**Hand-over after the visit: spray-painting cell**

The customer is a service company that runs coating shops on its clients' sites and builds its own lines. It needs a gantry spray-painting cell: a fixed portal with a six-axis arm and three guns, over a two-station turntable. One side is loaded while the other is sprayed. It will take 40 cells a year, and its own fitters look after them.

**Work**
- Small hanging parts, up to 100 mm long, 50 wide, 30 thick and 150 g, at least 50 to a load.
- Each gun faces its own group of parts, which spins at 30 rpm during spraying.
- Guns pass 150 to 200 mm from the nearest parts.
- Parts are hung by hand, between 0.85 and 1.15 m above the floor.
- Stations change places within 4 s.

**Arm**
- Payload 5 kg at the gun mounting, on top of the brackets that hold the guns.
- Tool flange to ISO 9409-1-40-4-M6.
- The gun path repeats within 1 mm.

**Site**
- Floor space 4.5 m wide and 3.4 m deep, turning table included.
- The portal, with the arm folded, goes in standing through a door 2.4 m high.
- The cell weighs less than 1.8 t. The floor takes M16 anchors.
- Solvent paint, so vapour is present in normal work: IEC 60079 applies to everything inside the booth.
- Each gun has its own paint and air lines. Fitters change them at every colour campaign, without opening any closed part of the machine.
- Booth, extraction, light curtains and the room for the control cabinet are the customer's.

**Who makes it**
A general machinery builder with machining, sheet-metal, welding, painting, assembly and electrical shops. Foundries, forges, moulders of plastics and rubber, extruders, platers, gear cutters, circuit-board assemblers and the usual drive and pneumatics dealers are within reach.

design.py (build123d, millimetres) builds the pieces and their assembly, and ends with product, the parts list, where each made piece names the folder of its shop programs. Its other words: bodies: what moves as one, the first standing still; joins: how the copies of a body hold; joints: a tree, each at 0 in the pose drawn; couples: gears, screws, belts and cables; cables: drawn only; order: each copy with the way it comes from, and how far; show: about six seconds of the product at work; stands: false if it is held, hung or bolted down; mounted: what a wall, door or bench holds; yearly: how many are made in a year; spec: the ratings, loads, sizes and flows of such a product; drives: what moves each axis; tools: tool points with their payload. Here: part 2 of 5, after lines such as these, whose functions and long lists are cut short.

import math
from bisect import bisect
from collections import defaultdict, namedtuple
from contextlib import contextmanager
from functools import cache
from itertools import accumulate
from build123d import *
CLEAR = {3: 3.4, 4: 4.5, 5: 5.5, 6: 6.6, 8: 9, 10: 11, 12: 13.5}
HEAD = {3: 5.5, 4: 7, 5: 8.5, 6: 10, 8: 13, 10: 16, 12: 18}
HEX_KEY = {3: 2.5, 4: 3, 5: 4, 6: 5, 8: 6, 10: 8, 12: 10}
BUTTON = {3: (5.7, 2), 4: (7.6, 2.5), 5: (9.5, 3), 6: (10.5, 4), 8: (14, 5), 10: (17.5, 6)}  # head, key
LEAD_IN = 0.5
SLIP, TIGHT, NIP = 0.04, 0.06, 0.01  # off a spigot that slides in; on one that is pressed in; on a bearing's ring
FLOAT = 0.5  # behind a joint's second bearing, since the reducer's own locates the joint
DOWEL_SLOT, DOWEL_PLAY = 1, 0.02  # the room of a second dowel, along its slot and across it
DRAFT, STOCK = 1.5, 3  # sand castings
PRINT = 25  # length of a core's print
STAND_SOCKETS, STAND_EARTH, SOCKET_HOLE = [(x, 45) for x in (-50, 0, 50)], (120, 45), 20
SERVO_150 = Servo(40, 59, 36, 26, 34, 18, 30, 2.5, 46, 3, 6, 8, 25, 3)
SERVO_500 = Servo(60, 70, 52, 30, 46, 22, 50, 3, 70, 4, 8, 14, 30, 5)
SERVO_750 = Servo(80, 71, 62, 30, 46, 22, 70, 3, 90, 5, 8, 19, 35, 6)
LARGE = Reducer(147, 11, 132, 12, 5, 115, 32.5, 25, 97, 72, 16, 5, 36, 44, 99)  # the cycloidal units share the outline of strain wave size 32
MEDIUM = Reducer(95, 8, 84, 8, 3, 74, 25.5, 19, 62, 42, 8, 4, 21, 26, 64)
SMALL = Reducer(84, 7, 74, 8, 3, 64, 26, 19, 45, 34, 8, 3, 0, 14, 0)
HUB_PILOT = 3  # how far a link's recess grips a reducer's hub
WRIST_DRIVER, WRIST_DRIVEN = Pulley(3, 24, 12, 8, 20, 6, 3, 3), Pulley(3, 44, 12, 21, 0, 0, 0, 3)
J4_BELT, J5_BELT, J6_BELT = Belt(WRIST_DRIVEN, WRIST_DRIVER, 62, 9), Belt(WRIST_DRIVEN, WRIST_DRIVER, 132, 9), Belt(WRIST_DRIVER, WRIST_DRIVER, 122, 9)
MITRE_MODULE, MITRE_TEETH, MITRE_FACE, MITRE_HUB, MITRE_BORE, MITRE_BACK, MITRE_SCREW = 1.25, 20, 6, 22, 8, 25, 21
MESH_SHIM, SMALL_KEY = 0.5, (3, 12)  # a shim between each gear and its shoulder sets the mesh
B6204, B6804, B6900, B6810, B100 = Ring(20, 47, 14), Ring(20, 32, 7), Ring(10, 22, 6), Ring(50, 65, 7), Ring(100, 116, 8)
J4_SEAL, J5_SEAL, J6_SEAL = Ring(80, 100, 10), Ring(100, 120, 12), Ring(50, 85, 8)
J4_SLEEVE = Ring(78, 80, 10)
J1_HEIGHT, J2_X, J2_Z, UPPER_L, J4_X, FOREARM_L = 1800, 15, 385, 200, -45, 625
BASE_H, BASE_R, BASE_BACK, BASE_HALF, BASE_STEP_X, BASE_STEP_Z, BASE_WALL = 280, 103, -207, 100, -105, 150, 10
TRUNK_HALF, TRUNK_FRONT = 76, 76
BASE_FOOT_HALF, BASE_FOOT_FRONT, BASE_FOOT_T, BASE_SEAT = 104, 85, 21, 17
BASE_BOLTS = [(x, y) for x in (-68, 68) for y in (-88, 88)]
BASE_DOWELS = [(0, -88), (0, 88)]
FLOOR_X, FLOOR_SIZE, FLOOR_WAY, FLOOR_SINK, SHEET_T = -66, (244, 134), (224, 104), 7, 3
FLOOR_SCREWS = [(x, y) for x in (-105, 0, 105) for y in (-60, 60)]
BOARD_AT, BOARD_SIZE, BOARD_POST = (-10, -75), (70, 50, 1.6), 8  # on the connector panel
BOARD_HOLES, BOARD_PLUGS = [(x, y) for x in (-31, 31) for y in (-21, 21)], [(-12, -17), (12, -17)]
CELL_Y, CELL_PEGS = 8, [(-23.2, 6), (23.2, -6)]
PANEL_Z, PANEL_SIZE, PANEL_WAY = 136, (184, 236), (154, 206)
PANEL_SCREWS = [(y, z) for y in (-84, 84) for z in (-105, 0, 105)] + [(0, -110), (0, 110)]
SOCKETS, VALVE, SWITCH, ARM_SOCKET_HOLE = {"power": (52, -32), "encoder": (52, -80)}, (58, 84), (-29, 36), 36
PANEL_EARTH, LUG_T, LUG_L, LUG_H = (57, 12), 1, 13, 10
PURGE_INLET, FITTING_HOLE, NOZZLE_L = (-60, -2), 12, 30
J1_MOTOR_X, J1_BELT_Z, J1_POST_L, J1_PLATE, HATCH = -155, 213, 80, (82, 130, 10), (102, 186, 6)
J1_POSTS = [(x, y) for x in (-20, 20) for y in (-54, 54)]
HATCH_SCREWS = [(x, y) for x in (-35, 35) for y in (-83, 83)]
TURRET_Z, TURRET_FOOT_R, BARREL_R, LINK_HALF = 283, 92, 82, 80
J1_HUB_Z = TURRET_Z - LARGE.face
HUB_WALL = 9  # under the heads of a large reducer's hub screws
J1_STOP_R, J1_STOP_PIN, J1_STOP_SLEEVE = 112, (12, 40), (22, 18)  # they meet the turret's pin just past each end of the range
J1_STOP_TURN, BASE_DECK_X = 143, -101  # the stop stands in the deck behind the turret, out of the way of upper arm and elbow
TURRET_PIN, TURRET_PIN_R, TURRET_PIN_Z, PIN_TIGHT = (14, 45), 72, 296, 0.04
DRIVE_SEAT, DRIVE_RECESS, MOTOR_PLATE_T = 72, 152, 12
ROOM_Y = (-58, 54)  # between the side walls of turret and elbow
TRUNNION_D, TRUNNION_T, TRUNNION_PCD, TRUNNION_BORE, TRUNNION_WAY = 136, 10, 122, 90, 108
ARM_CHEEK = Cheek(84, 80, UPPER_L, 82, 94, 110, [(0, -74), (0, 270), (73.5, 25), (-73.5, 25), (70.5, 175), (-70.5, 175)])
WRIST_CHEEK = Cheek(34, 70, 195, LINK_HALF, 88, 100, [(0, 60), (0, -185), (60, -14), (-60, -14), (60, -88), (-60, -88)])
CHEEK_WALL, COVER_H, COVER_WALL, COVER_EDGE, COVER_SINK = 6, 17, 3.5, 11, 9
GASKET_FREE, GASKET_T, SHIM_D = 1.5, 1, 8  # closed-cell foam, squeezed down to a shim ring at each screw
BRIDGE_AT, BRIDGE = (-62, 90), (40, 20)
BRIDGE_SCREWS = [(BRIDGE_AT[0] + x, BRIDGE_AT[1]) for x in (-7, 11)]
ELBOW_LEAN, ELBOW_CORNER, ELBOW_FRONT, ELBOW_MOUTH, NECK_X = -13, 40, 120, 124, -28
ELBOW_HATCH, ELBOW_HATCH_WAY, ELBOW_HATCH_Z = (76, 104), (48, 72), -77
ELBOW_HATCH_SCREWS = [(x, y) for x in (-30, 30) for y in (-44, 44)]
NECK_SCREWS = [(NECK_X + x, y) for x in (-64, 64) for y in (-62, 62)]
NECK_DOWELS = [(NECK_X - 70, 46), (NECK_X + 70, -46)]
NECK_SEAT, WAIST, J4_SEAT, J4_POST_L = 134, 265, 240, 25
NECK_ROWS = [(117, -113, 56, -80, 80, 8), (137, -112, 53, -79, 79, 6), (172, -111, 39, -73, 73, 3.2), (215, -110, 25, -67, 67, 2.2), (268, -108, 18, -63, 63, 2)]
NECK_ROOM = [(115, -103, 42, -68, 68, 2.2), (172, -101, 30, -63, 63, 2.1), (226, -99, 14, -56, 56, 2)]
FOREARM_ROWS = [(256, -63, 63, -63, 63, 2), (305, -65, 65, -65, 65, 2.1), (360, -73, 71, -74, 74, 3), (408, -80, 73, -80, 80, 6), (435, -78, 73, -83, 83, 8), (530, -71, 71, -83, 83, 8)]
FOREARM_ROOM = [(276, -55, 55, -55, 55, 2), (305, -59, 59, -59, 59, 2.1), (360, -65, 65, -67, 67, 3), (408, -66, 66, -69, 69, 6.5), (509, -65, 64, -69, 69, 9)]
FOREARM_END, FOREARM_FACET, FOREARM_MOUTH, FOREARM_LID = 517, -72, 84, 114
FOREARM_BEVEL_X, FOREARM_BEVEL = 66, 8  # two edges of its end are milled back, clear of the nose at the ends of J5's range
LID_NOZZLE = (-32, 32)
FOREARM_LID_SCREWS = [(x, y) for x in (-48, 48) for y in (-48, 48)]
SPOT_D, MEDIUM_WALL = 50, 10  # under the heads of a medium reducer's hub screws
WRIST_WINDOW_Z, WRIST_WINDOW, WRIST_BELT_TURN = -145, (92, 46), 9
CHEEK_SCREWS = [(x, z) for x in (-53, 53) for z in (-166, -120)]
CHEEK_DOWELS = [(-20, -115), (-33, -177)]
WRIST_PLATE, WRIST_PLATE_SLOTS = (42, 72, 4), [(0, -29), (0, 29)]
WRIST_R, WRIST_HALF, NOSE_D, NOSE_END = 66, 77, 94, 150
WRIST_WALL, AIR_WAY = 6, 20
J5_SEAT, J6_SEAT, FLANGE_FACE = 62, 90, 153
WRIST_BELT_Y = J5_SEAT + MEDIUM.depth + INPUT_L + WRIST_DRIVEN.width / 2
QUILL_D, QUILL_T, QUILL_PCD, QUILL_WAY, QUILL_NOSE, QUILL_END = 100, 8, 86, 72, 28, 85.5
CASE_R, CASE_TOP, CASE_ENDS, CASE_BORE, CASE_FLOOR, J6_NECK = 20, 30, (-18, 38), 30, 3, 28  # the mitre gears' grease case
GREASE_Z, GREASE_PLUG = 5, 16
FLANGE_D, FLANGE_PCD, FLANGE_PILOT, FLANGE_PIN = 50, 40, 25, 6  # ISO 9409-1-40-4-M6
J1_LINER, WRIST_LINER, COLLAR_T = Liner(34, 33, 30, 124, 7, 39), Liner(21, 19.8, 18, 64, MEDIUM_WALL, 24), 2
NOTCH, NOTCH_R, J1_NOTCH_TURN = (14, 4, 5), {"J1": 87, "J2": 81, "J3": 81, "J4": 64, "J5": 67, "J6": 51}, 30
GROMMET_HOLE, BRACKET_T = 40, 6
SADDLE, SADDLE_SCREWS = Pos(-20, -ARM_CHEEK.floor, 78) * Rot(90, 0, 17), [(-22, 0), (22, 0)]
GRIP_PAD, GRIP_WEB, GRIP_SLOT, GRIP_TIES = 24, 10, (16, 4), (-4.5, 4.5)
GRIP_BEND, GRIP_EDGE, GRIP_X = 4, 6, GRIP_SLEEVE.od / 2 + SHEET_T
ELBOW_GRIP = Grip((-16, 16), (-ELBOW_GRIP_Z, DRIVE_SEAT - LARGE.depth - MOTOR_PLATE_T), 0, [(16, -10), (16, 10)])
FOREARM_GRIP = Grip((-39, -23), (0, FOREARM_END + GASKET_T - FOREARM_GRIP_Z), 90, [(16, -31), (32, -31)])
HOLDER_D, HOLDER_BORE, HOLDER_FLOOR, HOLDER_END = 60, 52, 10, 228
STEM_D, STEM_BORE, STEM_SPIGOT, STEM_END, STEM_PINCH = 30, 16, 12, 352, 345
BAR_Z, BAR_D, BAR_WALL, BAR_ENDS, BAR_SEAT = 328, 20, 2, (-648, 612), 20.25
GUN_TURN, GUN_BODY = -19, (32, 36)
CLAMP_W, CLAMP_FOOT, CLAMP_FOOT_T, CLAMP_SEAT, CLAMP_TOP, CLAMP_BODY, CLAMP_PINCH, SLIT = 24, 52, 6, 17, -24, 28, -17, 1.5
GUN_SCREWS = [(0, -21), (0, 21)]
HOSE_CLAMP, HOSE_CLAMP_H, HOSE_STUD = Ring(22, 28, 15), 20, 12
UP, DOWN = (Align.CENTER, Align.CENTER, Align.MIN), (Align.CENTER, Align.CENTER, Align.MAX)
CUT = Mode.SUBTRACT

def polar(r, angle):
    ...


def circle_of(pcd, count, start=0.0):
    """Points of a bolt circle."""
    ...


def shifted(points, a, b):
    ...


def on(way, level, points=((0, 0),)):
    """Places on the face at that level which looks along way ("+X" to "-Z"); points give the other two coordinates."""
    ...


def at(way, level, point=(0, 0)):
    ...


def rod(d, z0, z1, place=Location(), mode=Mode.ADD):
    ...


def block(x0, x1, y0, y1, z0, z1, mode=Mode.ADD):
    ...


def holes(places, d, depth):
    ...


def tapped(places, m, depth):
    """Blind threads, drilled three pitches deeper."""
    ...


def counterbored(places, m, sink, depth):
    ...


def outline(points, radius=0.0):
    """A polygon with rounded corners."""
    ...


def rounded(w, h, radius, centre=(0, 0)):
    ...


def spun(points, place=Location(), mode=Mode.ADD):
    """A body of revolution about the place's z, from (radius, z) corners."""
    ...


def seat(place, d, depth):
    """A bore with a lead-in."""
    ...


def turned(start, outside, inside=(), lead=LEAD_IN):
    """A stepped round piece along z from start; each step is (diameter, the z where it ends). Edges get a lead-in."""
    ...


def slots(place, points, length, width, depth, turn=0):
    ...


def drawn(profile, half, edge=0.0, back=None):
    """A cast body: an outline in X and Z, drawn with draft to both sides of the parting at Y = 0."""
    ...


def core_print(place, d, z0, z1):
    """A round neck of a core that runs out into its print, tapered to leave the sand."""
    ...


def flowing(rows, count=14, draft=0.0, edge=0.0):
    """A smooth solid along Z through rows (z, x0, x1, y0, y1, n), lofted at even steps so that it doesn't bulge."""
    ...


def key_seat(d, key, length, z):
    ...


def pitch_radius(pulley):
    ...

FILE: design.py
# ================================================================ arm: base
def flange_holes(reducer):
    return circle_of(reducer.pcd, reducer.n, 180 / reducer.n)


def hub_holes(reducer):
    return circle_of(reducer.hub_pcd, reducer.hub_n, 180 / reducer.hub_n)


def motor_holes(servo):
    return circle_of(servo.pcd, 4, 45)


def span(x0, x1, z0, z1, radius=0.0):
    return outline([(x0, z0), (x1, z0), (x1, z1), (x0, z1)], radius)


RIDGE = STOCK + 2.5  # machining stock at the parting, where the draft adds to it
TURRET_CORNER = (TURRET_FOOT_R + 2, TURRET_Z - RIDGE)
CHEEK_LEAN = math.degrees(math.asin((ARM_CHEEK.root_r - ARM_CHEEK.end_r) / UPPER_L))


def flank_angle(side):
    """Where the turret's flank on +X (side 1) or -X (side -1) runs into its barrel."""
    away = Vector(side * TURRET_CORNER[0] - J2_X, TURRET_CORNER[1] - J2_Z)
    return math.degrees(math.atan2(away.Y, away.X) + side * math.acos(BARREL_R / away.length))


def cheek_dowels(side):
    return [(math.copysign(1, side) * x, z) for x, z in CHEEK_DOWELS]


# An axis is at zero when a gauge blade enters its notches on both links; that of J6 goes over the flange's dowel
NOTCHES = {
    "Base": [Rot(0, 0, J1_NOTCH_TURN) * at("+Z", BASE_H, (NOTCH_R["J1"], 0))],
    "Turret": [Rot(0, 0, J1_NOTCH_TURN) * at("-Z", TURRET_Z, (NOTCH_R["J1"], 0)), at("-Y", -LINK_HALF, (J2_X + NOTCH_R["J2"], J2_Z))],
    "Cable cheek": on("+Y", -ARM_CHEEK.inner, [(NOTCH_R["J2"], 0), (NOTCH_R["J3"], UPPER_L)]),
    "Elbow": on("-Y", -LINK_HALF, [(NOTCH_R["J3"], 0)]),
    "Neck": on("+Z", WAIST, [(J4_X + NOTCH_R["J4"], 0)]),
    "Forearm": on("-Z", WAIST + 1, [(NOTCH_R["J4"], 0)]),
    "J6 cheek": on("+Y", -LINK_HALF, [(NOTCH_R["J5"], 0)]),
    "Wrist": on("-Y", -WRIST_HALF, [(NOTCH_R["J5"], 0)]),
    "Nose": on("+Z", NOSE_END, [(NOTCH_R["J6"], 0)]),
}
# Threads for the user's equipment, shut by button screws: M6 on the base, M4 on the links
SPARE_THREADS = {
    "Base": on("+Z", BASE_H, [(-95, -84), (-95, 84)]),
    "Turret": [Pos(J2_X, 0, J2_Z) * Rot(0, -flank_angle(-1), 0) * Pos(BARREL_R, 0, 0) * Rot(0, 0, -DRAFT) * p for p in on("+X", 0, [(-48, 4), (-48, 20)])],
    "Drive cheek": [Rot(0, CHEEK_LEAN, 0) * at("-X", -ARM_CHEEK.root_r, (100, 160))],
    "Forearm": [Pos(FOREARM_FACET, 0, 416) * Rot(0, 0, -side * DRAFT) * at("-X", 0, (side * 36, 0)) for side in (-1, 1)],
    "Wrist": [Rot(0, turn, 0) * at("-X", -WRIST_R, (38, 0)) for turn in (0, -25)],
}
HOSE_SEATS = {
    "Neck": Pos(J4_X, 0) * Rot(0, 0, 43) * at("+X", 67.5, (0, 236)) * Rot(-8, 0, 0),
    "Forearm": at("+X", 72, (40, 460)),
    "Stem": Rot(0, 0, 40) * at("+X", HOLDER_D / 2, (0, HOLDER_END - STEM_SPIGOT / 2)),
}
# Of two dowels the first enters a round hole, and the second a slot that points at it: places, diameter and depth
DOWEL_SEATS = {
    "Base": (on("-Z", 0, BASE_DOWELS), 8, 11),
    "Neck": (on("-Z", ELBOW_FRONT, NECK_DOWELS), 5, 10),
    "J5 cheek": (on("-Y", LINK_HALF, cheek_dowels(1)), 5, WRIST_CHEEK.floor - LINK_HALF),
    "J6 cheek": (on("+Y", -LINK_HALF, cheek_dowels(-1)), 5, WRIST_CHEEK.floor - LINK_HALF),
}
J1_STOP_AT, TURRET_PIN_SEAT = polar(J1_STOP_R, J1_STOP_TURN), Rot(0, 0, J1_STOP_TURN) * at("-X", -TURRET_PIN_R, (0, TURRET_PIN_Z))


def datum_notches(piece):
    for place in NOTCHES[piece]:
        slots(place, [(0, 0)], *NOTCH)


def dowel_slot(first, second):
    return Location(Plane(second.position, first.position - second.position, second.z_axis.direction))


def dowel_seats(piece):
    places, d, depth = DOWEL_SEATS[piece]
    holes(places[:1], d, depth)
    slots(dowel_slot(*places), [(0, 0)], d + DOWEL_PLAY + DOWEL_SLOT, d + DOWEL_PLAY, depth)


def base_trunk(inset, z0, z1):
    with BuildPart() as trunk:
        add(drawn(span(BASE_STEP_X - 25, TRUNK_FRONT - inset, z0, z1), TRUNK_HALF - inset))
        chamfer([e for e in trunk.edges().filter_by(Axis.Z) if e.center().X > 0 and abs(e.center().Y) > 1], 26 - 0.6 * inset)
        if inset:  # the core
            fillet([e for e in trunk.edges() if abs(e.tangent_at(0.5).Z) > 0.99 and e.center().X > 0 and abs(e.center().Y) > 1], 8)
    return trunk.part


@cache
def base_skin():
    back, top = BASE_BACK - RIDGE, BASE_H + RIDGE
    with BuildPart() as skin:
        add(drawn(outline([(back, -RIDGE), (BASE_STEP_X, -RIDGE), (BASE_STEP_X, BASE_STEP_Z), (-12, BASE_STEP_Z), (-12, top), (back, top)], 12), BASE_HALF, 7))
        spun([(0, BASE_STEP_Z - 14), (66, BASE_STEP_Z - 10), (BASE_R, BASE_STEP_Z + 18), (BASE_R, BASE_H - 24), (BASE_R - 20, BASE_H + STOCK), (0, BASE_H + STOCK + 2)])
        add(base_trunk(0, 10, BASE_STEP_Z + 20))
        add(drawn(span(BASE_STEP_X - 15, BASE_FOOT_FRONT, -RIDGE, BASE_FOOT_T), BASE_FOOT_HALF, 3))
    return skin.part


@cache
def base_core():
    back, step, deck = BASE_BACK + BASE_WALL, BASE_STEP_X - 7, J1_HUB_Z - HUB_WALL - 2
    with BuildPart() as core:
        add(drawn(outline([(back - 2, 20), (step, 20), (step, BASE_STEP_Z + 9), (-22, BASE_STEP_Z + 9), (-22, deck), (BASE_DECK_X, deck), (BASE_DECK_X, BASE_H - 12), (back - 2, BASE_H - 12)], 8), BASE_HALF - 8, 4))
        spun([(0, BASE_STEP_Z), (62, BASE_STEP_Z), (BASE_R - 9, BASE_STEP_Z + 24), (BASE_R - 9, deck - 5), (BASE_R - 14, deck + 0.5), (0, deck + 0.5)])
        add(base_trunk(8, 21, BASE_STEP_Z + 25))
        add(drawn(span(FLOOR_X - FLOOR_WAY[0] / 2, FLOOR_X + FLOOR_WAY[0] / 2, -PRINT, 30), FLOOR_WAY[1] / 2, 8))
        add(drawn(span(BASE_BACK - PRINT, back + 10, PANEL_Z - PANEL_WAY[1] / 2, PANEL_Z + PANEL_WAY[1] / 2), PANEL_WAY[0] / 2, 6))
        add(drawn(span(J1_MOTOR_X - 45, J1_MOTOR_X + 45, BASE_H - 25, BASE_H + PRINT), 72, 4))
    return core.part


@cache
def base_deck_core():
    with BuildPart() as core:
        core_print(Location(), DRIVE_RECESS - 2 * STOCK, J1_HUB_Z + HUB_PILOT + STOCK, BASE_H + 2 * PRINT)
    return core.part


def bolt_notch(x):
    return rounded(40, 24, 9, (x, BASE_SEAT + 12))


def floor_outline(play=0.0):
    return rounded(FLOOR_SIZE[0] + 2 * play, FLOOR_SIZE[1] + 2 * play, 10 + play)


def make_base():
    with BuildPart() as base:
        add(base_skin())
        add([base_core(), base_deck_core()], mode=CUT)
        block(BASE_BACK, 200, -200, 200, 0, BASE_H, Mode.INTERSECT)
        holes(on("+Z", BASE_H), DRIVE_RECESS, BASE_H - J1_HUB_Z - HUB_PILOT)
        seat(at("+Z", J1_HUB_Z + HUB_PILOT), LARGE.hub, HUB_PILOT)
        holes(on("+Z", J1_HUB_Z), LARGE.shaft + 8, 20)
        holes(on("+Z", J1_HUB_Z, hub_holes(LARGE)), CLEAR[5], 20)
        holes(on("+Z", J1_HUB_Z - HUB_WALL, hub_holes(LARGE)), 18, 5)  # spot faces
        extrude(Pos(FLOOR_X, 0) * floor_outline(1), FLOOR_SINK, mode=CUT)
        tapped(on("-Z", FLOOR_SINK, shifted(FLOOR_SCREWS, FLOOR_X, 0)), 4, 9)
        for x, y in BASE_BOLTS:
            extrude(Plane.XZ.offset(-math.copysign(TRUNK_HALF + 21, y)) * bolt_notch(x), 20, both=True, mode=CUT)
        holes(on("-Z", 0, BASE_BOLTS), CLEAR[12], BASE_SEAT)
        dowel_seats("Base")
        tapped(on("-X", BASE_BACK, shifted(PANEL_SCREWS, 0, PANEL_Z)), 4, 13)
        tapped(on("+Z", BASE_H, shifted(HATCH_SCREWS, J1_MOTOR_X, 0)) + SPARE_THREADS["Base"], 6, 20)
        holes(on("+Z", BASE_H, [J1_STOP_AT]), J1_STOP_PIN[0], J1_STOP_PIN[1] - J1_STOP_SLEEVE[1] + 1)
        datum_notches("Base")
    return base.part


def make_base_floor():
    with BuildPart() as floor:
        extrude(floor_outline(), SHEET_T)
        holes(on("+Z", SHEET_T, FLOOR_SCREWS), CLEAR[4], SHEET_T)
    return floor.part


def foam_gasket(outside, inside, screw_points):
    with BuildPart() as gasket:  # at its free thickness
        extrude(outside, GASKET_FREE)
        extrude(inside, GASKET_FREE, mode=CUT)
        holes(on("+Z", GASKET_FREE, screw_points), SHIM_D, GASKET_FREE)
    return gasket.part


def make_floor_gasket():
    return foam_gasket(floor_outline(), rounded(*FLOOR_WAY, 6), FLOOR_SCREWS)


def make_backup_board():
    with BuildPart() as board:
        Box(*BOARD_SIZE, align=UP)
        holes(on("+Z", BOARD_SIZE[2], BOARD_HOLES), 3.2, BOARD_SIZE[2])
        holes(on("+Z", BOARD_SIZE[2], shifted(CELL_PEGS, 0, CELL_Y)), 2.6, BOARD_SIZE[2])
    return board.part


def make_connector_panel():
    with BuildPart() as panel:
        extrude(rounded(*PANEL_SIZE, 8), SHEET_T)
        holes(on("+Z", SHEET_T, PANEL_SCREWS), CLEAR[4], SHEET_T)
        holes(on("+Z", SHEET_T, SOCKETS.values()), ARM_SOCKET_HOLE + 0.4, SHEET_T)
        holes(on("+Z", SHEET_T, [VALVE]), SOCKET_HOLE + 0.4, SHEET_T)
        holes(on("+Z", SHEET_T, [PANEL_EARTH]), CLEAR[6], SHEET_T)
        holes(on("+Z", SHEET_T, shifted(BOARD_HOLES, *BOARD_AT)), CLEAR[3], SHEET_T)
        holes(on("+Z", SHEET_T, [PURGE_INLET, SWITCH]), FITTING_HOLE + 0.4, SHEET_T)
    return panel.part


def make_panel_gasket():
    return foam_gasket(rounded(*PANEL_SIZE, 8), rounded(*PANEL_WAY, 6), PANEL_SCREWS)


def make_motor_hatch():
    w, h, t = HATCH
    with BuildPart() as hatch:
        extrude(rounded(w, h, 8), t)
        holes(on("+Z", t, J1_POSTS), CLEAR[6], t)
        slots(at("+Z", t), HATCH_SCREWS, CLEAR[6] + 5, CLEAR[6], t)  # it slides with the motor to tighten the belt
    return hatch.part


def make_j1_motor_plate():
    w, h, t = J1_PLATE
    with BuildPart() as plate:
        extrude(rounded(w, h, 10), t)
        seat(at("-Z", 0), SERVO_750.pilot, t)
        holes(on("+Z", t, motor_holes(SERVO_750)), SERVO_750.m, t)
        holes(on("+Z", t, J1_POSTS), CLEAR[6], t)
    return plate.part


def make_harness_bracket():
    posts = shifted(J1_POSTS[2:], J1_MOTOR_X, 0)
    (x, y), motor = posts[1], SERVO_750.frame / 2 + 3
    half = [(J1_MOTOR_X + motor, motor), (x - 11, motor), (x - 11, y + 11), (x + 35, y + 11), (30, 26)]
    with BuildPart() as bracket:  # it guides the harness on the axis of J1, and leaves it free to twist
        extrude(outline(half + [(u, -v) for u, v in half[::-1]], 4), BRACKET_T)
        holes(on("+Z", BRACKET_T), GROMMET_HOLE, BRACKET_T)
        holes(on("+Z", BRACKET_T, posts), CLEAR[6], BRACKET_T)
    return bracket.part


def make_j1_liner():
    size = J1_LINER
    with BuildPart() as tube:  # it keeps the leads off the reducer's spinning bore; its collar is shut in between turret and reducer
        turned(-size.length, [(size.tube, -COLLAR_T), (size.collar, 0), (size.d + TIGHT, size.grip)], [(size.bore, size.grip)], 0.3)
    return tube.part


def make_wrist_liner():
    size, r = WRIST_LINER, (WRIST_LINER.d + TIGHT) / 2
    with BuildPart() as tube:  # the same in J4, pressed in from inside the forearm
        turned(-size.length, [(size.tube, 0), (size.d + TIGHT, size.grip), (size.collar, size.grip + COLLAR_T)], [(size.bore, size.grip + COLLAR_T)], 0.3)
        spun([(size.tube / 2, 0), (r, 0), (r, 1.5)], mode=CUT)  # leads into the press fit
    return tube.part


def grip_foot(size):
    with BuildSketch() as sketch:
        add(span(0, size.screws[-1][0] + GRIP_EDGE, *size.root))
        fillet(sketch.vertices().group_by(Axis.X)[-1], GRIP_EDGE)
        with Locations(*size.screws):
            Circle(CLEAR[4] / 2, mode=CUT)
    return sketch.sketch


def grip_leg(size):
    """The upright of a tie bracket, which ends in a pad with two slots for the ties."""
    (y0, y1), (y, z), half = size.root, size.pad, GRIP_PAD / 2
    with BuildSketch() as sketch:
        add(outline([(y0, 0), (y1, 0), (y1, z - half), (y + half, z - half), (y + half, z + half), (y0 + GRIP_PAD, z + half), (y0, z - half)]))
        fillet(sketch.vertices().filter_by(lambda v: v.Y > 0), SHEET_T)
        with Locations(Pos(y, z) * Rot(0, 0, size.turn)):
            with GridLocations(0, GRIP_WEB + GRIP_SLOT[1], 1, 2):
                RectangleRounded(*GRIP_SLOT, 1, mode=CUT)
    return sketch.sketch


def tie_bracket(size):
    corner = GRIP_BEND + SHEET_T
    with BuildPart() as bracket:
        extrude(grip_foot(size), SHEET_T, dir=(0, 0, 1))
        extrude(Plane.YZ * grip_leg(size), SHEET_T, dir=(1, 0, 0))
        fillet(bracket.edges().filter_by(Axis.Y).sort_by_distance((SHEET_T, size.root[0], SHEET_T))[0], GRIP_BEND)
        fillet(bracket.edges().filter_by(Axis.Y).sort_by_distance((0, size.root[0], 0))[0], corner)
    return bracket.part


def make_elbow_bracket():
    return tie_bracket(ELBOW_GRIP)


def make_forearm_bracket():
    return tie_bracket(FOREARM_GRIP)


def grip_holes(size, axis_x=0):
    """A tie bracket's screws in the plate that carries it."""
    return [(axis_x + GRIP_X - x, y) for x, y in size.screws]


# ================================================================ arm: turret, upper arm, elbow
def drive_prints(centre):
    """The cored ways for a drive cartridge on +Y and a trunnion on -Y."""
    core_print(at("+Y", 0, centre), LARGE.body - 2 * STOCK, ROOM_Y[1] - 8, LINK_HALF + PRINT)
    core_print(at("-Y", 0, centre), TRUNNION_WAY - 2 * STOCK, -ROOM_Y[0] - 8, LINK_HALF + PRINT)


def drive_seats(centre):
    holes(on("+Y", LINK_HALF, [centre]), DRIVE_RECESS - 2, LINK_HALF - DRIVE_SEAT)
    seat(at("+Y", DRIVE_SEAT, centre), LARGE.body, DRIVE_SEAT - ROOM_Y[1] + 1)
    tapped(on("+Y", DRIVE_SEAT, shifted(flange_holes(LARGE), *centre)), LARGE.m, 11)
    floor = LINK_HALF - TRUNNION_T
    seat(at("-Y", -LINK_HALF, centre), TRUNNION_D, TRUNNION_T)
    holes(on("-Y", -floor, [centre]), TRUNNION_WAY, floor + ROOM_Y[0] + 1)
    tapped(on("-Y", -floor, shifted(circle_of(TRUNNION_PCD, 6), *centre)), 4, 8)


@cache
def turret_skin():
    foot, low = TURRET_CORNER
    left, right = shifted([polar(BARREL_R, flank_angle(side)) for side in (-1, 1)], J2_X, J2_Z)
    with BuildSketch() as profile:
        with BuildLine():
            Polyline(left, (-foot, low), (foot, low), right)
            ThreePointArc(right, (J2_X, J2_Z + BARREL_R), left)
        make_face()
    with BuildPart() as skin:
        add(drawn(profile.sketch, LINK_HALF + STOCK, 8))
        with BuildSketch(Plane.XZ):  # the round foot flares into the barrel
            with BuildLine():
                Polyline((150, J2_Z + 10), (150, J2_Z + 100), (0, J2_Z + 100), (0, low - 1), (TURRET_FOOT_R - 2, low - 1))
                TangentArc((TURRET_FOOT_R - 2, low - 1), (150, J2_Z + 10), tangent=(0.2, 1))
            make_face()
        revolve(axis=Axis.Z, mode=Mode.INTERSECT)
    return skin.part


TURRET_FLOOR = TURRET_Z + LARGE.depth + 1.5


@cache
def turret_core():
    with BuildSketch() as profile:
        with Locations((J2_X, J2_Z)):
            Circle(BARREL_R - 8)
        add(span(-100, 120, TURRET_Z, TURRET_FLOOR + 1 + J1_LINER.grip), mode=CUT)
    with BuildPart() as core:
        add(drawn(profile.sketch, ROOM_Y[1], 3, -ROOM_Y[0]))
        drive_prints((J2_X, J2_Z))
    return core.part


@cache
def turret_foot_core():
    with BuildPart() as core:
        core_print(at("-Z", TURRET_FLOOR - STOCK), LARGE.body - 2 * STOCK, 0, LARGE.depth + 2 * PRINT)
    return core.part

def make_turret():
    with BuildPart() as turret:
        add(turret_skin())
        add([turret_core(), turret_foot_core()], mode=CUT)
        block(-200, 200, -LINK_HALF, LINK_HALF, TURRET_Z, 600, Mode.INTERSECT)
        drive_seats((J2_X, J2_Z))
        seat(at("-Z", TURRET_Z), LARGE.body, TURRET_FLOOR - TURRET_Z)
        holes(on("-Z", TURRET_FLOOR), J1_LINER.d + 6, 1)
        holes(on("-Z", TURRET_FLOOR), J1_LINER.d, J1_LINER.grip + 4)
        tapped(on("-Z", TURRET_Z, flange_holes(LARGE)), LARGE.m, 11)
        rod(TURRET_PIN[0], -1, TURRET_PIN[1], TURRET_PIN_SEAT, CUT)
        holes(SPARE_THREADS["Turret"], 4, 13)
        datum_notches("Turret")
    return turret.part


def motor_plate(servo):
    with BuildPart() as plate:  # the motor's face is z = 0
        turned(0, [(LARGE.body - 1, MOTOR_PLATE_T), (80 - SLIP, MOTOR_PLATE_T + 2)], [(servo.pilot, servo.pilot_h + 1), (LARGE.shaft + 3, MOTOR_PLATE_T + 2)])
        counterbored(on("-Z", 0, circle_of(LARGE.back_pcd, 4)), LARGE.m, 6, MOTOR_PLATE_T)
        holes(on("-Z", 0, motor_holes(servo)), servo.m, MOTOR_PLATE_T + 2)
    return plate.part


def make_j2_motor_plate():
    return motor_plate(SERVO_750)


def make_j3_motor_plate():
    with BuildPart() as plate:
        add(motor_plate(SERVO_500))
        holes(on("-Z", 0, grip_holes(ELBOW_GRIP, J4_X)), 4, MOTOR_PLATE_T)
    return plate.part


TRUNNION_SHOULDER = ARM_CHEEK.inner + 1 - LINK_HALF


def make_trunnion():
    end = TRUNNION_SHOULDER + B100.width
    with BuildPart() as trunnion:
        turned(-TRUNNION_T, [(TRUNNION_D - 2 * SLIP, 0), (B100.bore + 4, TRUNNION_SHOULDER), (B100.bore + NIP, end)], [(TRUNNION_BORE, end)])
        counterbored(on("+Z", 0, circle_of(TRUNNION_PCD, 6)), 4, 4.5, TRUNNION_T)
    return trunnion.part


def cheek_outline(cheek, inset=0.0):
    """A side of the upper arm (round at J2 and J3) or of the fork (round at J5, square with rounded corners at its root)."""
    r0, r1 = cheek.root_r - inset, cheek.end_r - inset
    with BuildSketch() as sketch:
        with BuildLine():
            if cheek is ARM_CHEEK:
                (x0, y0), (x1, y1) = polar(r0, CHEEK_LEAN), polar(r1, CHEEK_LEAN)
                y1 += cheek.length
                ThreePointArc((-x0, y0), (0, -r0), (x0, y0))
                Line((x0, y0), (x1, y1))
                ThreePointArc((x1, y1), (0, cheek.length + r1), (-x1, y1))
                Line((-x1, y1), (-x0, y0))
            else:
                FilletPolyline((-r1, 0), (-r1, inset - cheek.length), (r1, inset - cheek.length), (r1, 0), radius=r0)
                ThreePointArc((r1, 0), (0, r1), (-r1, 0))
        make_face()
    return sketch.sketch


def cheek_room(cheek):
    """The tray inside a cheek's rim, round the bosses of the cover's screws."""
    with BuildSketch() as sketch:
        add(cheek_outline(cheek, CHEEK_WALL))
        with Locations(*cheek.screws):
            Circle(6, mode=CUT)
        fillet([v for v in sketch.vertices() if any(abs(math.dist((v.X, v.Y), p) - 6) < 1e-3 and abs(v.Y - p[1]) > 1e-3 for p in cheek.screws)], 4.5)
    return sketch.sketch


def cheek_tray(cheek, side, floor):
    """The plain cheek on +Y (side 1) or -Y (side -1), with the threads for its cover."""
    way = "+Y" if side > 0 else "-Y"
    extrude(Plane.XZ.offset(-side * cheek.inner) * cheek_outline(cheek), cheek.rim - cheek.inner, dir=(0, side, 0))
    extrude(Plane.XZ.offset(-side * floor) * cheek_room(cheek), cheek.rim - floor, dir=(0, side, 0), mode=CUT)
    tapped(on(way, side * cheek.rim, cheek.screws), 4, 9)


ARM_AXES = [(0, 0), (0, UPPER_L)]
HUB_Y = DRIVE_SEAT + LARGE.face


def make_drive_cheek():
    with BuildPart() as cheek:
        cheek_tray(ARM_CHEEK, 1, HUB_Y + HUB_WALL)
        for centre in ARM_AXES:
            holes(on("-Y", ARM_CHEEK.inner, [centre]), DRIVE_RECESS, HUB_Y - HUB_PILOT - ARM_CHEEK.inner)
            seat(at("-Y", HUB_Y - HUB_PILOT, centre), LARGE.hub, HUB_PILOT)
            holes(on("-Y", HUB_Y, [centre]), LARGE.shaft + 8, HUB_WALL)
            holes(on("-Y", HUB_Y, shifted(hub_holes(LARGE), *centre)), CLEAR[LARGE.hub_m], HUB_WALL)
        holes(on("-Y", ARM_CHEEK.inner, BRIDGE_SCREWS), CLEAR[6], 30)
        tapped(SPARE_THREADS["Drive cheek"], 4, 8)
    return cheek.part


def make_cable_cheek():
    with BuildPart() as cheek:
        cheek_tray(ARM_CHEEK, -1, ARM_CHEEK.floor)
        for centre in ARM_AXES:
            seat(at("+Y", -ARM_CHEEK.inner, centre), B100.od - NIP, B100.width + 1 + FLOAT)
            holes(on("+Y", -ARM_CHEEK.inner, [centre]), B100.od - 5, ARM_CHEEK.floor - ARM_CHEEK.inner)
        holes(on("+Y", -ARM_CHEEK.inner, BRIDGE_SCREWS), CLEAR[6], 30)
        tapped([SADDLE * Pos(*point) for point in SADDLE_SCREWS], 4, 8)
        datum_notches("Cable cheek")
    return cheek.part


def make_bridge():
    with BuildPart() as bridge:
        Box(BRIDGE[0], 2 * ARM_CHEEK.inner, BRIDGE[1])
        for way, y in (("+Y", ARM_CHEEK.inner), ("-Y", -ARM_CHEEK.inner)):
            tapped(on(way, y, shifted(BRIDGE_SCREWS, -BRIDGE_AT[0], -BRIDGE_AT[1])), 6, 16)
    return bridge.part


def cover_core(cheek):
    with BuildPart() as room:
        extrude(Pos(0, 0, -STOCK) * cheek_outline(cheek, CHEEK_WALL - 1.5), COVER_H + STOCK - COVER_WALL, taper=3)
        fillet(room.faces().sort_by(Axis.Z)[-1].edges(), COVER_EDGE - 3)
        extrude(Pos(0, 0, -STOCK) * cheek_room(cheek), COVER_H + STOCK, taper=3, mode=Mode.INTERSECT)
        extrude(Pos(0, 0, -STOCK) * cheek_outline(cheek, 24), -PRINT, taper=3)
    return room.part


def cover_skin(cheek):
    """A side cover as cast, with stock under its rim at z = 0."""
    with BuildPart() as cover:
        extrude(cheek_outline(cheek), COVER_H, taper=3)
        fillet(cover.faces().sort_by(Axis.Z)[-1].edges(), COVER_EDGE)
        extrude(cover.faces().sort_by(Axis.Z)[0], STOCK, taper=3)
    return cover.part


def side_cover(cheek):
    with BuildPart() as cover:
        add(cover_skin(cheek))
        add(cover_core(cheek), mode=CUT)
        split(bisect_by=Plane.XY)
        counterbored(on("+Z", COVER_H, cheek.screws), 4, COVER_SINK, COVER_H)
    return cover.part


def side_gasket(cheek):
    return foam_gasket(cheek_outline(cheek, 0.3), cheek_room(cheek), cheek.screws)


def make_arm_cover():
    return side_cover(ARM_CHEEK)


def make_arm_gasket():
    return side_gasket(ARM_CHEEK)


def elbow_profile(half, rear, front, corner):
    """The elbow's box leans against the forearm's axis, and ends square to it."""
    with BuildSketch() as profile:
        add(span(-half, half, -rear, 250, corner), rotation=-ELBOW_LEAN)
        add(span(-300, 300, front, 400), mode=CUT)
    return profile.sketch


ELBOW_BOX = Rot(0, ELBOW_LEAN, 0)


@cache
def elbow_skin():
    return drawn(elbow_profile(BARREL_R, BARREL_R, ELBOW_FRONT + RIDGE, ELBOW_CORNER), LINK_HALF + STOCK, 8)


@cache
def elbow_core():
    with BuildPart() as core:
        add(drawn(elbow_profile(BARREL_R - 7, BARREL_R - 14, ELBOW_FRONT - 18, ELBOW_CORNER - 7), ROOM_Y[1], 5, -ROOM_Y[0]))
        drive_prints((0, 0))
        core_print(Pos(NECK_X, 0), ELBOW_MOUTH - 16, ELBOW_FRONT - 28, ELBOW_FRONT + PRINT)
        add(ELBOW_BOX * drawn(span(-ELBOW_HATCH_WAY[0] / 2, ELBOW_HATCH_WAY[0] / 2, -BARREL_R - PRINT, -60), ELBOW_HATCH_WAY[1] / 2, 8))
    return core.part


def elbow_hatch_outline(play=0.0):
    return rounded(ELBOW_HATCH[0] + 2 * play, ELBOW_HATCH[1] + 2 * play, 8 + play)


def make_elbow():
    with BuildPart() as elbow:
        add(elbow_skin())
        add(elbow_core(), mode=CUT)
        block(-200, 200, -LINK_HALF, LINK_HALF, -200, ELBOW_FRONT, Mode.INTERSECT)
        drive_seats((0, 0))
        tapped(on("+Z", ELBOW_FRONT, NECK_SCREWS), 6, 13)
        holes(on("+Z", ELBOW_FRONT, NECK_DOWELS), 5, 10)
        extrude(ELBOW_BOX * at("-Z", ELBOW_HATCH_Z) * elbow_hatch_outline(0.5), 10, mode=CUT)
        holes([ELBOW_BOX * p for p in on("-Z", ELBOW_HATCH_Z, ELBOW_HATCH_SCREWS)], 4, 14)
        datum_notches("Elbow")
    return elbow.part


def make_elbow_hatch():
    with BuildPart() as hatch:
        extrude(elbow_hatch_outline(), SHEET_T)
        holes(on("+Z", SHEET_T, ELBOW_HATCH_SCREWS), CLEAR[4], SHEET_T)
    return hatch.part


def make_elbow_gasket():
    return foam_gasket(elbow_hatch_outline(), rounded(*ELBOW_HATCH_WAY, 6), ELBOW_HATCH_SCREWS)


@cache
def neck_skin():
    with BuildPart() as neck:
        add(flowing(NECK_ROWS))
        for x, y in NECK_SCREWS:  # scallops for the screws' heads
            with BuildSketch(Plane.XY.offset(NECK_SEAT + 1.5)):
                with Locations(Pos(x, y) * Rot(0, 0, math.degrees(math.atan2(y, x - NECK_X))) * Pos(14.5, 0)):
                    RectangleRounded(36, 36, 8, rotation=45)
            extrude(amount=140, taper=-DRAFT, mode=CUT)
    return neck.part


@cache
def neck_core():
    with BuildPart() as core:
        add(flowing(NECK_ROOM, edge=4))
        core_print(at("-Z", NECK_ROOM[0][0], (NECK_X, 0)), 110, -1, PRINT)
        rod(MEDIUM.body - 2 * STOCK, NECK_ROOM[-1][0] - 1, NECK_ROWS[-1][0], Pos(J4_X, 0))
        rod(MEDIUM.od - 4, J4_SEAT + STOCK, NECK_ROWS[-1][0], Pos(J4_X, 0))
        core_print(Pos(J4_X, 0), MEDIUM.od - 4, NECK_ROWS[-1][0], WAIST + PRINT)
    return core.part


def make_neck():
    with BuildPart() as neck:
        add(neck_skin())
        add(neck_core(), mode=CUT)
        block(-200, 200, -200, 200, ELBOW_FRONT, WAIST, Mode.INTERSECT)
        seat(at("+Z", WAIST, (J4_X, 0)), J4_SEAL.od, J4_SEAL.width)
        holes(on("+Z", WAIST, [(J4_X, 0)]), MEDIUM.od + 2, WAIST - J4_SEAT)
        seat(at("+Z", J4_SEAT, (J4_X, 0)), MEDIUM.body, 20)
        tapped(on("+Z", J4_SEAT, shifted(flange_holes(MEDIUM), J4_X, 0)), MEDIUM.m, 9)
        holes(on("-Z", ELBOW_FRONT, NECK_SCREWS), CLEAR[6], NECK_SEAT - ELBOW_FRONT)
        holes(on("-Z", NECK_SEAT, NECK_SCREWS), 12, 4)  # spot faces
        dowel_seats("Neck")
        tapped([HOSE_SEATS["Neck"]], 6, HOSE_STUD + 2)
        datum_notches("Neck")
    return neck.part


def belt_centres(belt):
    """The distance of the two pulleys that an endless belt asks for."""
    r1, r2, length = pitch_radius(belt.first), pitch_radius(belt.second), belt.teeth * belt.first.pitch
    free = length - math.pi * (r1 + r2)
    return (free + math.sqrt(free ** 2 - 8 * (r1 - r2) ** 2)) / 4


J4_POSTS = circle_of(MEDIUM.back_pcd, 4)[1:]
J4_MOTOR_X = belt_centres(J4_BELT)


def make_j4_motor_plate():
    t = WRIST_PLATE[2]
    with BuildPart() as plate:
        with BuildSketch():
            Circle(MEDIUM.body / 2 + 3)
            add(rounded(SERVO_150.frame + 4, SERVO_150.frame + 4, 5, (J4_MOTOR_X, 0)))
            Circle(15, mode=CUT)
        extrude(amount=t)
        holes(on("+Z", t, [(J4_MOTOR_X, 0)]), SERVO_150.pilot + 0.3, t)
        holes(on("+Z", t, shifted(motor_holes(SERVO_150), J4_MOTOR_X, 0)), SERVO_150.m, t)
        slots(at("+Z", t), J4_POSTS, 6, CLEAR[3], t)
    return plate.part


# ================================================================ arm: forearm and wrist
J4_HUB_Z = J4_SEAT + MEDIUM.face


@cache
def forearm_skin():
    with BuildPart() as skin:
        add(flowing(FOREARM_ROWS, 20, DRAFT))
        add(drawn(span(FOREARM_FACET, 120, WAIST + 1 - RIDGE, FOREARM_END + RIDGE), 100), mode=Mode.INTERSECT)
        core_print(at("-Z", WAIST + 2), J4_SLEEVE.bore + 2 * STOCK + 1, 0, WAIST - J4_HUB_Z + HUB_PILOT + STOCK + 1)
    return skin.part


@cache
def forearm_core():
    with BuildPart() as core:
        add(flowing(FOREARM_ROOM, draft=DRAFT, edge=2))
        add(drawn(span(-FOREARM_MOUTH / 2, FOREARM_MOUTH / 2, FOREARM_END - 30, FOREARM_END + 2 * PRINT), FOREARM_MOUTH / 2, 10))
        add(drawn(wrist_window(FOREARM_L, -STOCK), LINK_HALF + PRINT))
    return core.part


def wrist_window(centre=0.0, grown=0.0):
    return rounded(WRIST_WINDOW[0] + 2 * grown, WRIST_WINDOW[1] + 2 * grown, 6.5, (0, centre + WRIST_WINDOW_Z))


def forearm_bevel(side):
    """The upper and lower edge, as x and z, of the end's bevel on +X (side 1) or -X (side -1)."""
    return (side * FOREARM_BEVEL_X, FOREARM_END), (side * (FOREARM_BEVEL_X + FOREARM_BEVEL), FOREARM_END - FOREARM_BEVEL)


def make_forearm():
    nose = J4_HUB_Z - HUB_PILOT
    with BuildPart() as forearm:
        add(forearm_skin())
        add(forearm_core(), mode=CUT)
        block(-200, 200, -LINK_HALF, LINK_HALF, nose, FOREARM_END, Mode.INTERSECT)
        r = J4_SLEEVE.bore / 2  # the nose carries the hardened sleeve that runs in the lip seal
        spun([(r - LEAD_IN, nose), (100, nose), (100, WAIST + 1), (r, WAIST + 1), (r, nose + LEAD_IN)], mode=CUT)
        seat(at("-Z", nose), MEDIUM.hub, HUB_PILOT)
        holes(on("-Z", J4_HUB_Z), WRIST_LINER.d, MEDIUM_WALL)
        holes(on("-Z", J4_HUB_Z, hub_holes(MEDIUM)), CLEAR[MEDIUM.hub_m], MEDIUM_WALL)
        holes(on("-Z", J4_HUB_Z + MEDIUM_WALL), SPOT_D, 10)
        extrude(Plane.XZ * wrist_window(FOREARM_L), 100, both=True, mode=CUT)
        for side in (-1, 1):
            top, foot = forearm_bevel(side)
            extrude(Plane.XZ * outline([top, foot, (foot[0], top[1])]), LINK_HALF, both=True, mode=CUT)
        for way, y in (("+Y", LINK_HALF), ("-Y", -LINK_HALF)):
            holes(on(way, y, shifted(CHEEK_SCREWS, 0, FOREARM_L)), 6, 24)
            holes(on(way, y, shifted(cheek_dowels(y), 0, FOREARM_L)), 5, 7.5)
        holes(on("+Z", FOREARM_END, FOREARM_LID_SCREWS), 4, 12)
        holes(SPARE_THREADS["Forearm"], 4, 10)
        holes([HOSE_SEATS["Forearm"]], 6, HOSE_STUD)
        datum_notches("Forearm")
    return forearm.part


def make_forearm_lid():
    with BuildPart() as lid:
        extrude(rounded(FOREARM_LID, FOREARM_LID, 10), SHEET_T)
        holes(on("+Z", SHEET_T, [*FOREARM_LID_SCREWS, LID_NOZZLE]), CLEAR[4], SHEET_T)
        holes(on("+Z", SHEET_T, grip_holes(FOREARM_GRIP)), 4, SHEET_T)  # for flush self-clinching studs
    return lid.part


def make_forearm_gasket():
    return foam_gasket(rounded(FOREARM_LID, FOREARM_LID, 10), rounded(FOREARM_MOUTH, FOREARM_MOUTH, 10), FOREARM_LID_SCREWS)


def wrist_motor_at(side):
    """X and Z of the motor of J5 (side 1) or J6 (side -1), from the wrist's centre."""
    return polar(belt_centres(J5_BELT if side > 0 else J6_BELT), side * WRIST_BELT_TURN - 90)


def fork_cheek(side):
    way, t = "-Y" if side > 0 else "+Y", WRIST_CHEEK.floor - LINK_HALF
    cheek_tray(WRIST_CHEEK, side, WRIST_CHEEK.floor)
    extrude(Plane.XZ * wrist_window(), 100, both=True, mode=CUT)
    holes(on(way, side * LINK_HALF, CHEEK_SCREWS), CLEAR[6], t)
    dowel_seats("J5 cheek" if side > 0 else "J6 cheek")
    holes(on(way, side * LINK_HALF, shifted(WRIST_PLATE_SLOTS, *wrist_motor_at(side))), 4, t)


def make_j5_cheek():
    with BuildPart() as cheek:
        fork_cheek(1)
        seat(at("-Y", LINK_HALF), MEDIUM.body, 10)
        holes(on("-Y", LINK_HALF, flange_holes(MEDIUM)), MEDIUM.m, 10)
    return cheek.part


def make_j6_cheek():
    with BuildPart() as cheek:
        fork_cheek(-1)
        seat(at("+Y", -LINK_HALF), B6810.od - NIP, QUILL_END - LINK_HALF + FLOAT)
        holes(on("+Y", -LINK_HALF), B6810.od - 4, 10)
        datum_notches("J6 cheek")
    return cheek.part


def make_wrist_cover():
    return side_cover(WRIST_CHEEK)


def make_wrist_gasket():
    return side_gasket(WRIST_CHEEK)


def make_wrist_motor_plate():
    w, h, t = WRIST_PLATE
    with BuildPart() as plate:
        extrude(rounded(w, h, 8), t)
        holes(on("+Z", t), SERVO_150.pilot + 0.3, t)
        holes(on("+Z", t, motor_holes(SERVO_150)), SERVO_150.m, t)
        slots(at("+Z", t), WRIST_PLATE_SLOTS, 7.5, CLEAR[4], t, 90)
    return plate.part


def make_j5_spacer():
    length = LINK_HALF - J5_SEAT
    with BuildPart() as spacer:  # the wrist's lip seal runs on it
        turned(0, [(J5_SEAL.bore, length)], [(MEDIUM.body + 0.1, length)])
        holes(on("+Z", length, flange_holes(MEDIUM)), CLEAR[MEDIUM.m], length)
    return spacer.part


J5_HUB_Y = J5_SEAT - MEDIUM.face


@cache
def wrist_skin():
    half = WRIST_HALF + RIDGE
    with BuildPart() as skin:
        rod(2 * WRIST_R, -half - 1, half + 1, at("+Y", 0))
        rod(NOSE_D, 0, J6_SEAT + RIDGE + 1)
        fillet(skin.edges().filter_by(GeomType.BSPLINE), 6)
        add(Rot(0, 0, 90) * drawn(span(-half, half, -100, J6_SEAT + RIDGE), 70), mode=Mode.INTERSECT)
    return skin.part


@cache
def wrist_core():
    wall, far, r = J5_HUB_Y - MEDIUM_WALL - 2, 21 - WRIST_HALF, WRIST_R - WRIST_WALL
    with BuildPart() as core:
        spun([(0, far), (r - 5, far), (r, far + 5), (r, wall - 5), (r - 5, wall), (0, wall)], at("+Y", 0))
        core_print(at("-Y", 0), QUILL_WAY - 2 * STOCK, 50, WRIST_HALF + 8)
        core_print(Location(), SMALL.body - 2 * STOCK, 45, J6_SEAT + 8)
        rod(AIR_WAY - 2 * STOCK, 0, WRIST_HALF, at("+Y", 0))
        core_print(at("+Y", 0), J5_SEAL.bore + 4 - 2 * STOCK, J5_HUB_Y + HUB_PILOT + STOCK, WRIST_HALF + 8)
        for end in (span(-15, 15, J6_SEAT, J6_SEAT + PRINT), *(span(s * WRIST_HALF, s * (WRIST_HALF + PRINT), -20, 20) for s in (-1, 1))):  # square prints
            add(Rot(0, 0, 90) * drawn(end, 15))
    return core.part


def make_wrist():
    with BuildPart() as wrist:
        add(wrist_skin())
        add(wrist_core(), mode=CUT)
        block(-100, 100, -WRIST_HALF, WRIST_HALF, -100, J6_SEAT, Mode.INTERSECT)
        seat(at("+Y", WRIST_HALF), J5_SEAL.od, J5_SEAL.width)
        holes(on("+Y", WRIST_HALF), J5_SEAL.bore + 4, WRIST_HALF - J5_HUB_Y - HUB_PILOT)
        seat(at("+Y", J5_HUB_Y + HUB_PILOT), MEDIUM.hub, HUB_PILOT)
        holes(on("+Y", J5_HUB_Y), AIR_WAY, MEDIUM_WALL)
        holes(on("+Y", J5_HUB_Y, hub_holes(MEDIUM)), CLEAR[MEDIUM.hub_m], MEDIUM_WALL)
        holes(on("+Y", J5_HUB_Y - MEDIUM_WALL), SPOT_D, 4)
        seat(at("-Y", -WRIST_HALF), QUILL_D, QUILL_T)
        holes(on("-Y", -WRIST_HALF), QUILL_WAY, 24)
        tapped(on("-Y", QUILL_T - WRIST_HALF, circle_of(QUILL_PCD, 6)), 4, 8)
        seat(at("+Z", J6_SEAT), SMALL.body, 45)
        tapped(on("+Z", J6_SEAT, flange_holes(SMALL)), SMALL.m, 9)
        holes(on("-X", -WRIST_R, [(0, GREASE_Z)]), GREASE_PLUG, 2 * WRIST_WALL)  # M16 x 1.5, the way to the grease nipple
        tapped(SPARE_THREADS["Wrist"], 4, 8)
        datum_notches("Wrist")
    return wrist.part


def make_quill():
    with BuildPart() as quill:  # the wrist's far trunnion, which carries the cross shaft
        turned(QUILL_NOSE, [(CASE_BORE - SLIP, CASE_ENDS[1]), (CASE_BORE + 4, WRIST_HALF - QUILL_T), (QUILL_D - 2 * SLIP, WRIST_HALF),
                            (B6810.bore + 4, QUILL_END - B6810.width), (B6810.bore + NIP, QUILL_END)],
               [(B6900.od - NIP, QUILL_NOSE + B6900.width), (B6900.od - 3, QUILL_END - B6900.width), (B6900.od - NIP, QUILL_END)])
        counterbored(on("+Z", WRIST_HALF, circle_of(QUILL_PCD, 6)), 4, 4.5, QUILL_T)
    return quill.part


CASE_SCREW = (0, (QUILL_NOSE + CASE_ENDS[1]) / 2)


def case_outline():
    with BuildSketch() as sketch:
        with BuildLine():
            FilletPolyline((CASE_R, 0), (CASE_R, CASE_TOP), (-CASE_R, CASE_TOP), (-CASE_R, 0), radius=4)
            ThreePointArc((-CASE_R, 0), (0, -CASE_R), (CASE_R, 0))
        make_face()
    return sketch.sketch


def make_gear_case():
    back, front = CASE_ENDS
    with BuildPart() as case:  # the quill's nose and the J6 reducer's neck close it, with sealant; it is half filled with gear grease
        extrude(Pos(0, 0, back) * case_outline(), front - back, dir=(0, 0, 1))
        seat(at("+Z", front), CASE_BORE, front - back - CASE_FLOOR)
        seat(at("+Y", CASE_TOP), J6_NECK, CASE_TOP)
        holes(on("+Y", CASE_TOP, [CASE_SCREW]), 4, CASE_TOP)
        holes(on("-X", -CASE_R, [(GREASE_Z, 0)]), 6, CASE_R)
    return case.part


CROSS_SHAFT_START, MITRE_SHOULDER = MITRE_BACK - 14, MITRE_BACK + MESH_SHIM
CROSS_SHAFT_END = WRIST_BELT_Y + WRIST_DRIVER.width / 2 + WRIST_DRIVER.hub_l
CROSS_KEYS = (CROSS_SHAFT_START + 7.5, CROSS_SHAFT_END - 7.5)
CIRCLIP_GROOVE = (9.6, 1.1)  # DIN 471, shaft 10


def cross_shaft_blank():
    with BuildPart() as shaft:
        turned(CROSS_SHAFT_START, [(MITRE_BORE, MITRE_SHOULDER), (B6900.bore + 3, QUILL_NOSE), (B6900.bore + NIP, WRIST_BELT_Y - WRIST_DRIVER.width / 2), (WRIST_DRIVER.bore, CROSS_SHAFT_END)], lead=0.3)
    return shaft.part


def make_cross_shaft():
    d, w = CIRCLIP_GROOVE
    with BuildPart() as shaft:
        add(cross_shaft_blank())
        spun([(d / 2, QUILL_END), (d, QUILL_END), (d, QUILL_END + w), (d / 2, QUILL_END + w)], mode=CUT)
        for z in CROSS_KEYS:
            key_seat(MITRE_BORE, *SMALL_KEY, z)
    return shaft.part


NOSE_SCREW_SEAT, FLANGE_SCREW_SEAT = J6_SEAT + 23, J6_SEAT + SMALL.face + 12


def make_nose():
    seal = NOSE_END - J6_SEAL.width
    with BuildPart() as nose:  # it clamps the J6 reducer's flange
        turned(J6_SEAT + 0.3, [(NOSE_D, NOSE_END)], [(SMALL.od + 0.1, J6_SEAT + SMALL.flange), (SMALL.body + 0.6, seal), (J6_SEAL.od, NOSE_END)])
        counterbored(on("+Z", seal, flange_holes(SMALL)), SMALL.m, seal - NOSE_SCREW_SEAT, seal - J6_SEAT)
        datum_notches("Nose")
    return nose.part


FLANGE_RECESS, FLANGE_BORE = 7, 22


def make_tool_flange():
    hub = J6_SEAT + SMALL.face
    with BuildPart() as flange:  # ISO 9409-1-40-4-M6
        turned(hub - HUB_PILOT, [(FLANGE_D, FLANGE_FACE)], [(SMALL.hub, hub), (FLANGE_BORE, FLANGE_FACE - FLANGE_RECESS), (FLANGE_PILOT, FLANGE_FACE)])
        counterbored(on("+Z", FLANGE_FACE, hub_holes(SMALL)), SMALL.hub_m, FLANGE_FACE - FLANGE_SCREW_SEAT, FLANGE_FACE - hub)
        tapped(on("+Z", FLANGE_FACE, circle_of(FLANGE_PCD, 4, 45)), 6, 12)
        holes(on("+Z", FLANGE_FACE, [(FLANGE_PCD / 2, 0)]), FLANGE_PIN, 10)
    return flange.part


# ================================================================ tool
STEM_SCREWS = [Rot(0, 0, turn) * HOSE_SEATS["Stem"] for turn in (60, 180, 300)]


def holder_blank():
    with BuildPart() as holder:
        turned(FLANGE_FACE - 4, [(FLANGE_PILOT - 2 * SLIP, FLANGE_FACE), (HOLDER_D, HOLDER_END)], [(STEM_BORE, FLANGE_FACE + HOLDER_FLOOR), (HOLDER_BORE, HOLDER_END)])
    return holder.part


def make_tool_holder():
    with BuildPart() as holder:
        add(holder_blank())
        holes(on("-Z", FLANGE_FACE, circle_of(FLANGE_PCD, 4, 45)), CLEAR[6], HOLDER_FLOOR)
        holes(on("-Z", FLANGE_FACE, [(FLANGE_PCD / 2, 0)]), FLANGE_PIN, HOLDER_FLOOR)
        holes(STEM_SCREWS, CLEAR[4], 6)
        holes([HOSE_SEATS["Stem"]], CLEAR[6], 6)
    return holder.part


def stem_blank():
    with BuildPart() as stem:
        turned(HOLDER_END - STEM_SPIGOT, [(HOLDER_BORE - 2 * SLIP, HOLDER_END), (HOLDER_D, HOLDER_END + 5), (STEM_D, STEM_END)])
    return stem.part


def make_stem():
    with BuildPart() as stem:
        add(stem_blank())
        rod(STEM_BORE, HOLDER_END - STEM_SPIGOT, BAR_Z - 3, mode=CUT)  # to lighten it
        holes(on("+Y", STEM_D / 2, [(0, BAR_Z)]), BAR_SEAT, STEM_D)
        block(-SLIT / 2, SLIT / 2, -STEM_D, STEM_D, BAR_Z, STEM_END, CUT)
        counterbored(on("-X", -STEM_D / 2, [(0, STEM_PINCH)]), 5, 7, STEM_D / 2)
        holes(on("+X", STEM_D / 2, [(0, STEM_PINCH)]), 5, STEM_D / 2)
        tapped(STEM_SCREWS, 4, 14)
        tapped([HOSE_SEATS["Stem"]], 6, HOSE_STUD + 2)
    return stem.part


GUN = Rot(0, GUN_TURN, 0)


def make_gun_bar():
    with BuildPart() as bar:
        rod(BAR_D, *BAR_ENDS, at("+Y", 0))
        rod(BAR_D - 2 * BAR_WALL, *BAR_ENDS, at("+Y", 0), CUT)
    return bar.part


def clamp_outline():
    foot, body, under = CLAMP_FOOT / 2, CLAMP_BODY / 2, CLAMP_SEAT - CLAMP_FOOT_T
    with BuildSketch() as sketch:
        add(outline([(CLAMP_TOP, -body), (under, -body), (under, -foot), (CLAMP_SEAT, -foot), (CLAMP_SEAT, foot), (under, foot), (under, body), (CLAMP_TOP, body)]))
        fillet([v for v in sketch.vertices() if abs(v.Y) < foot - 1], 3.2)
    return sketch.sketch


def make_gun_clamp():
    with BuildPart() as clamp:
        extrude(Plane.XZ * clamp_outline(), CLAMP_W / 2, both=True)
        holes(on("+Y", CLAMP_W / 2), BAR_SEAT, CLAMP_W)
        block(CLAMP_TOP, 0, -CLAMP_W, CLAMP_W, -SLIT / 2, SLIT / 2, CUT)
        holes(on("-Z", -CLAMP_BODY / 2, [(CLAMP_PINCH, 0)]), CLEAR[5], CLAMP_BODY / 2)
        holes(on("+Z", CLAMP_BODY / 2, [(CLAMP_PINCH, 0)]), 5, CLAMP_BODY / 2)
        holes(on("+X", CLAMP_SEAT, GUN_SCREWS), CLEAR[4], CLAMP_FOOT_T)
    return clamp.part


# ================================================================ bought pieces
def hex_socket(across, top, depth):
    with BuildSketch() as socket:
        RegularPolygon(across / 2, 6, major_radius=False)
    extrude(Pos(0, 0, top) * socket.sketch, -depth, mode=CUT)


def make_cap_screw(m, length):
    with BuildPart() as screw:
        spun([(0, -length), (m / 2 - 0.4, -length), (m / 2, 0.4 - length), (m / 2, 0), (HEAD[m] / 2, 0), (HEAD[m] / 2, m), (0, m)])
        hex_socket(HEX_KEY[m], m, 0.55 * m)
    return screw.part


def make_button_screw(m, length):
    head, key = BUTTON[m]
    with BuildPart() as screw:
        spun([(0, -length), (m / 2, -length), (m / 2, 0), (head / 2, 0), (0.45 * head, 0.22 * m), (0.65 * key, 0.55 * m), (0, 0.55 * m)])
        hex_socket(key, 0.55 * m, 0.35 * m)
    return screw.part


def make_set_screw(m, length):
    with BuildPart() as screw:
        spun([(0, -length), (0.3 * m, -length), (m / 2, 0.2 * m - length), (m / 2, 0), (0, 0)])
        hex_socket(m / 2, 0, 0.4 * length)
    return screw.part


def make_lock_nut():
    with BuildPart() as nut:  # ISO 10511 M4
        with BuildSketch():
            RegularPolygon(3.5, 6, major_radius=False)
        extrude(amount=3)
        rod(6.6, 3, 5)
        holes(on("+Z", 5), 4, 5)
    return nut.part


def make_pin(d, length, oversize=0):
    with BuildPart() as pin:
        turned(0, [(d + oversize, length)])
    return pin.part


def make_washer(bore, d, thick):
    with BuildPart() as washer:
        rod(d, 0, thick)
        rod(bore, 0, thick, mode=CUT)
    return washer.part


def make_key(width, length):
    with BuildPart() as key:
        with BuildSketch():
            SlotOverall(length, width, rotation=90)
        extrude(amount=-width)
    return key.part


def make_circlip():
    with BuildPart() as clip:
        with BuildSketch():
            Circle(6.5)
            Circle(CIRCLIP_GROOVE[0] / 2, mode=CUT)
            Rectangle(10, 2, align=(Align.MIN, Align.CENTER), mode=CUT)
        extrude(amount=1)
    return clip.part


def make_standoff(m, length, stud):
    with BuildPart() as post:
        with BuildSketch():
            RegularPolygon(HEAD[m] / 2, 6, major_radius=False)
        extrude(amount=length)
        holes(on("+Z", length), m, 2.5 * m)
        if stud:
            rod(m, -stud, 0)
        else:
            holes(on("-Z", 0), m, 2.5 * m)
    return post.part


def make_inner_ring(size):
    with BuildPart() as ring:
        turned(0, [(size.bore + 0.32 * (size.od - size.bore), size.width)], [(size.bore, size.width)], 0.3)
    return ring.part


def make_outer_ring(size):
    r0, r1, w = size.bore / 2 + 0.16 * (size.od - size.bore) + 0.05, size.od / 2, size.width
    lip = r1 - 0.15 * (size.od - size.bore)
    with BuildPart() as ring:  # with its balls and sunk seals
        spun([(r0, 0.3), (lip, 0.3), (lip, 0), (r1 - 0.3, 0), (r1, 0.3), (r1, w - 0.3), (r1 - 0.3, w), (lip, w), (lip, w - 0.3), (r0, w - 0.3)])
    return ring.part
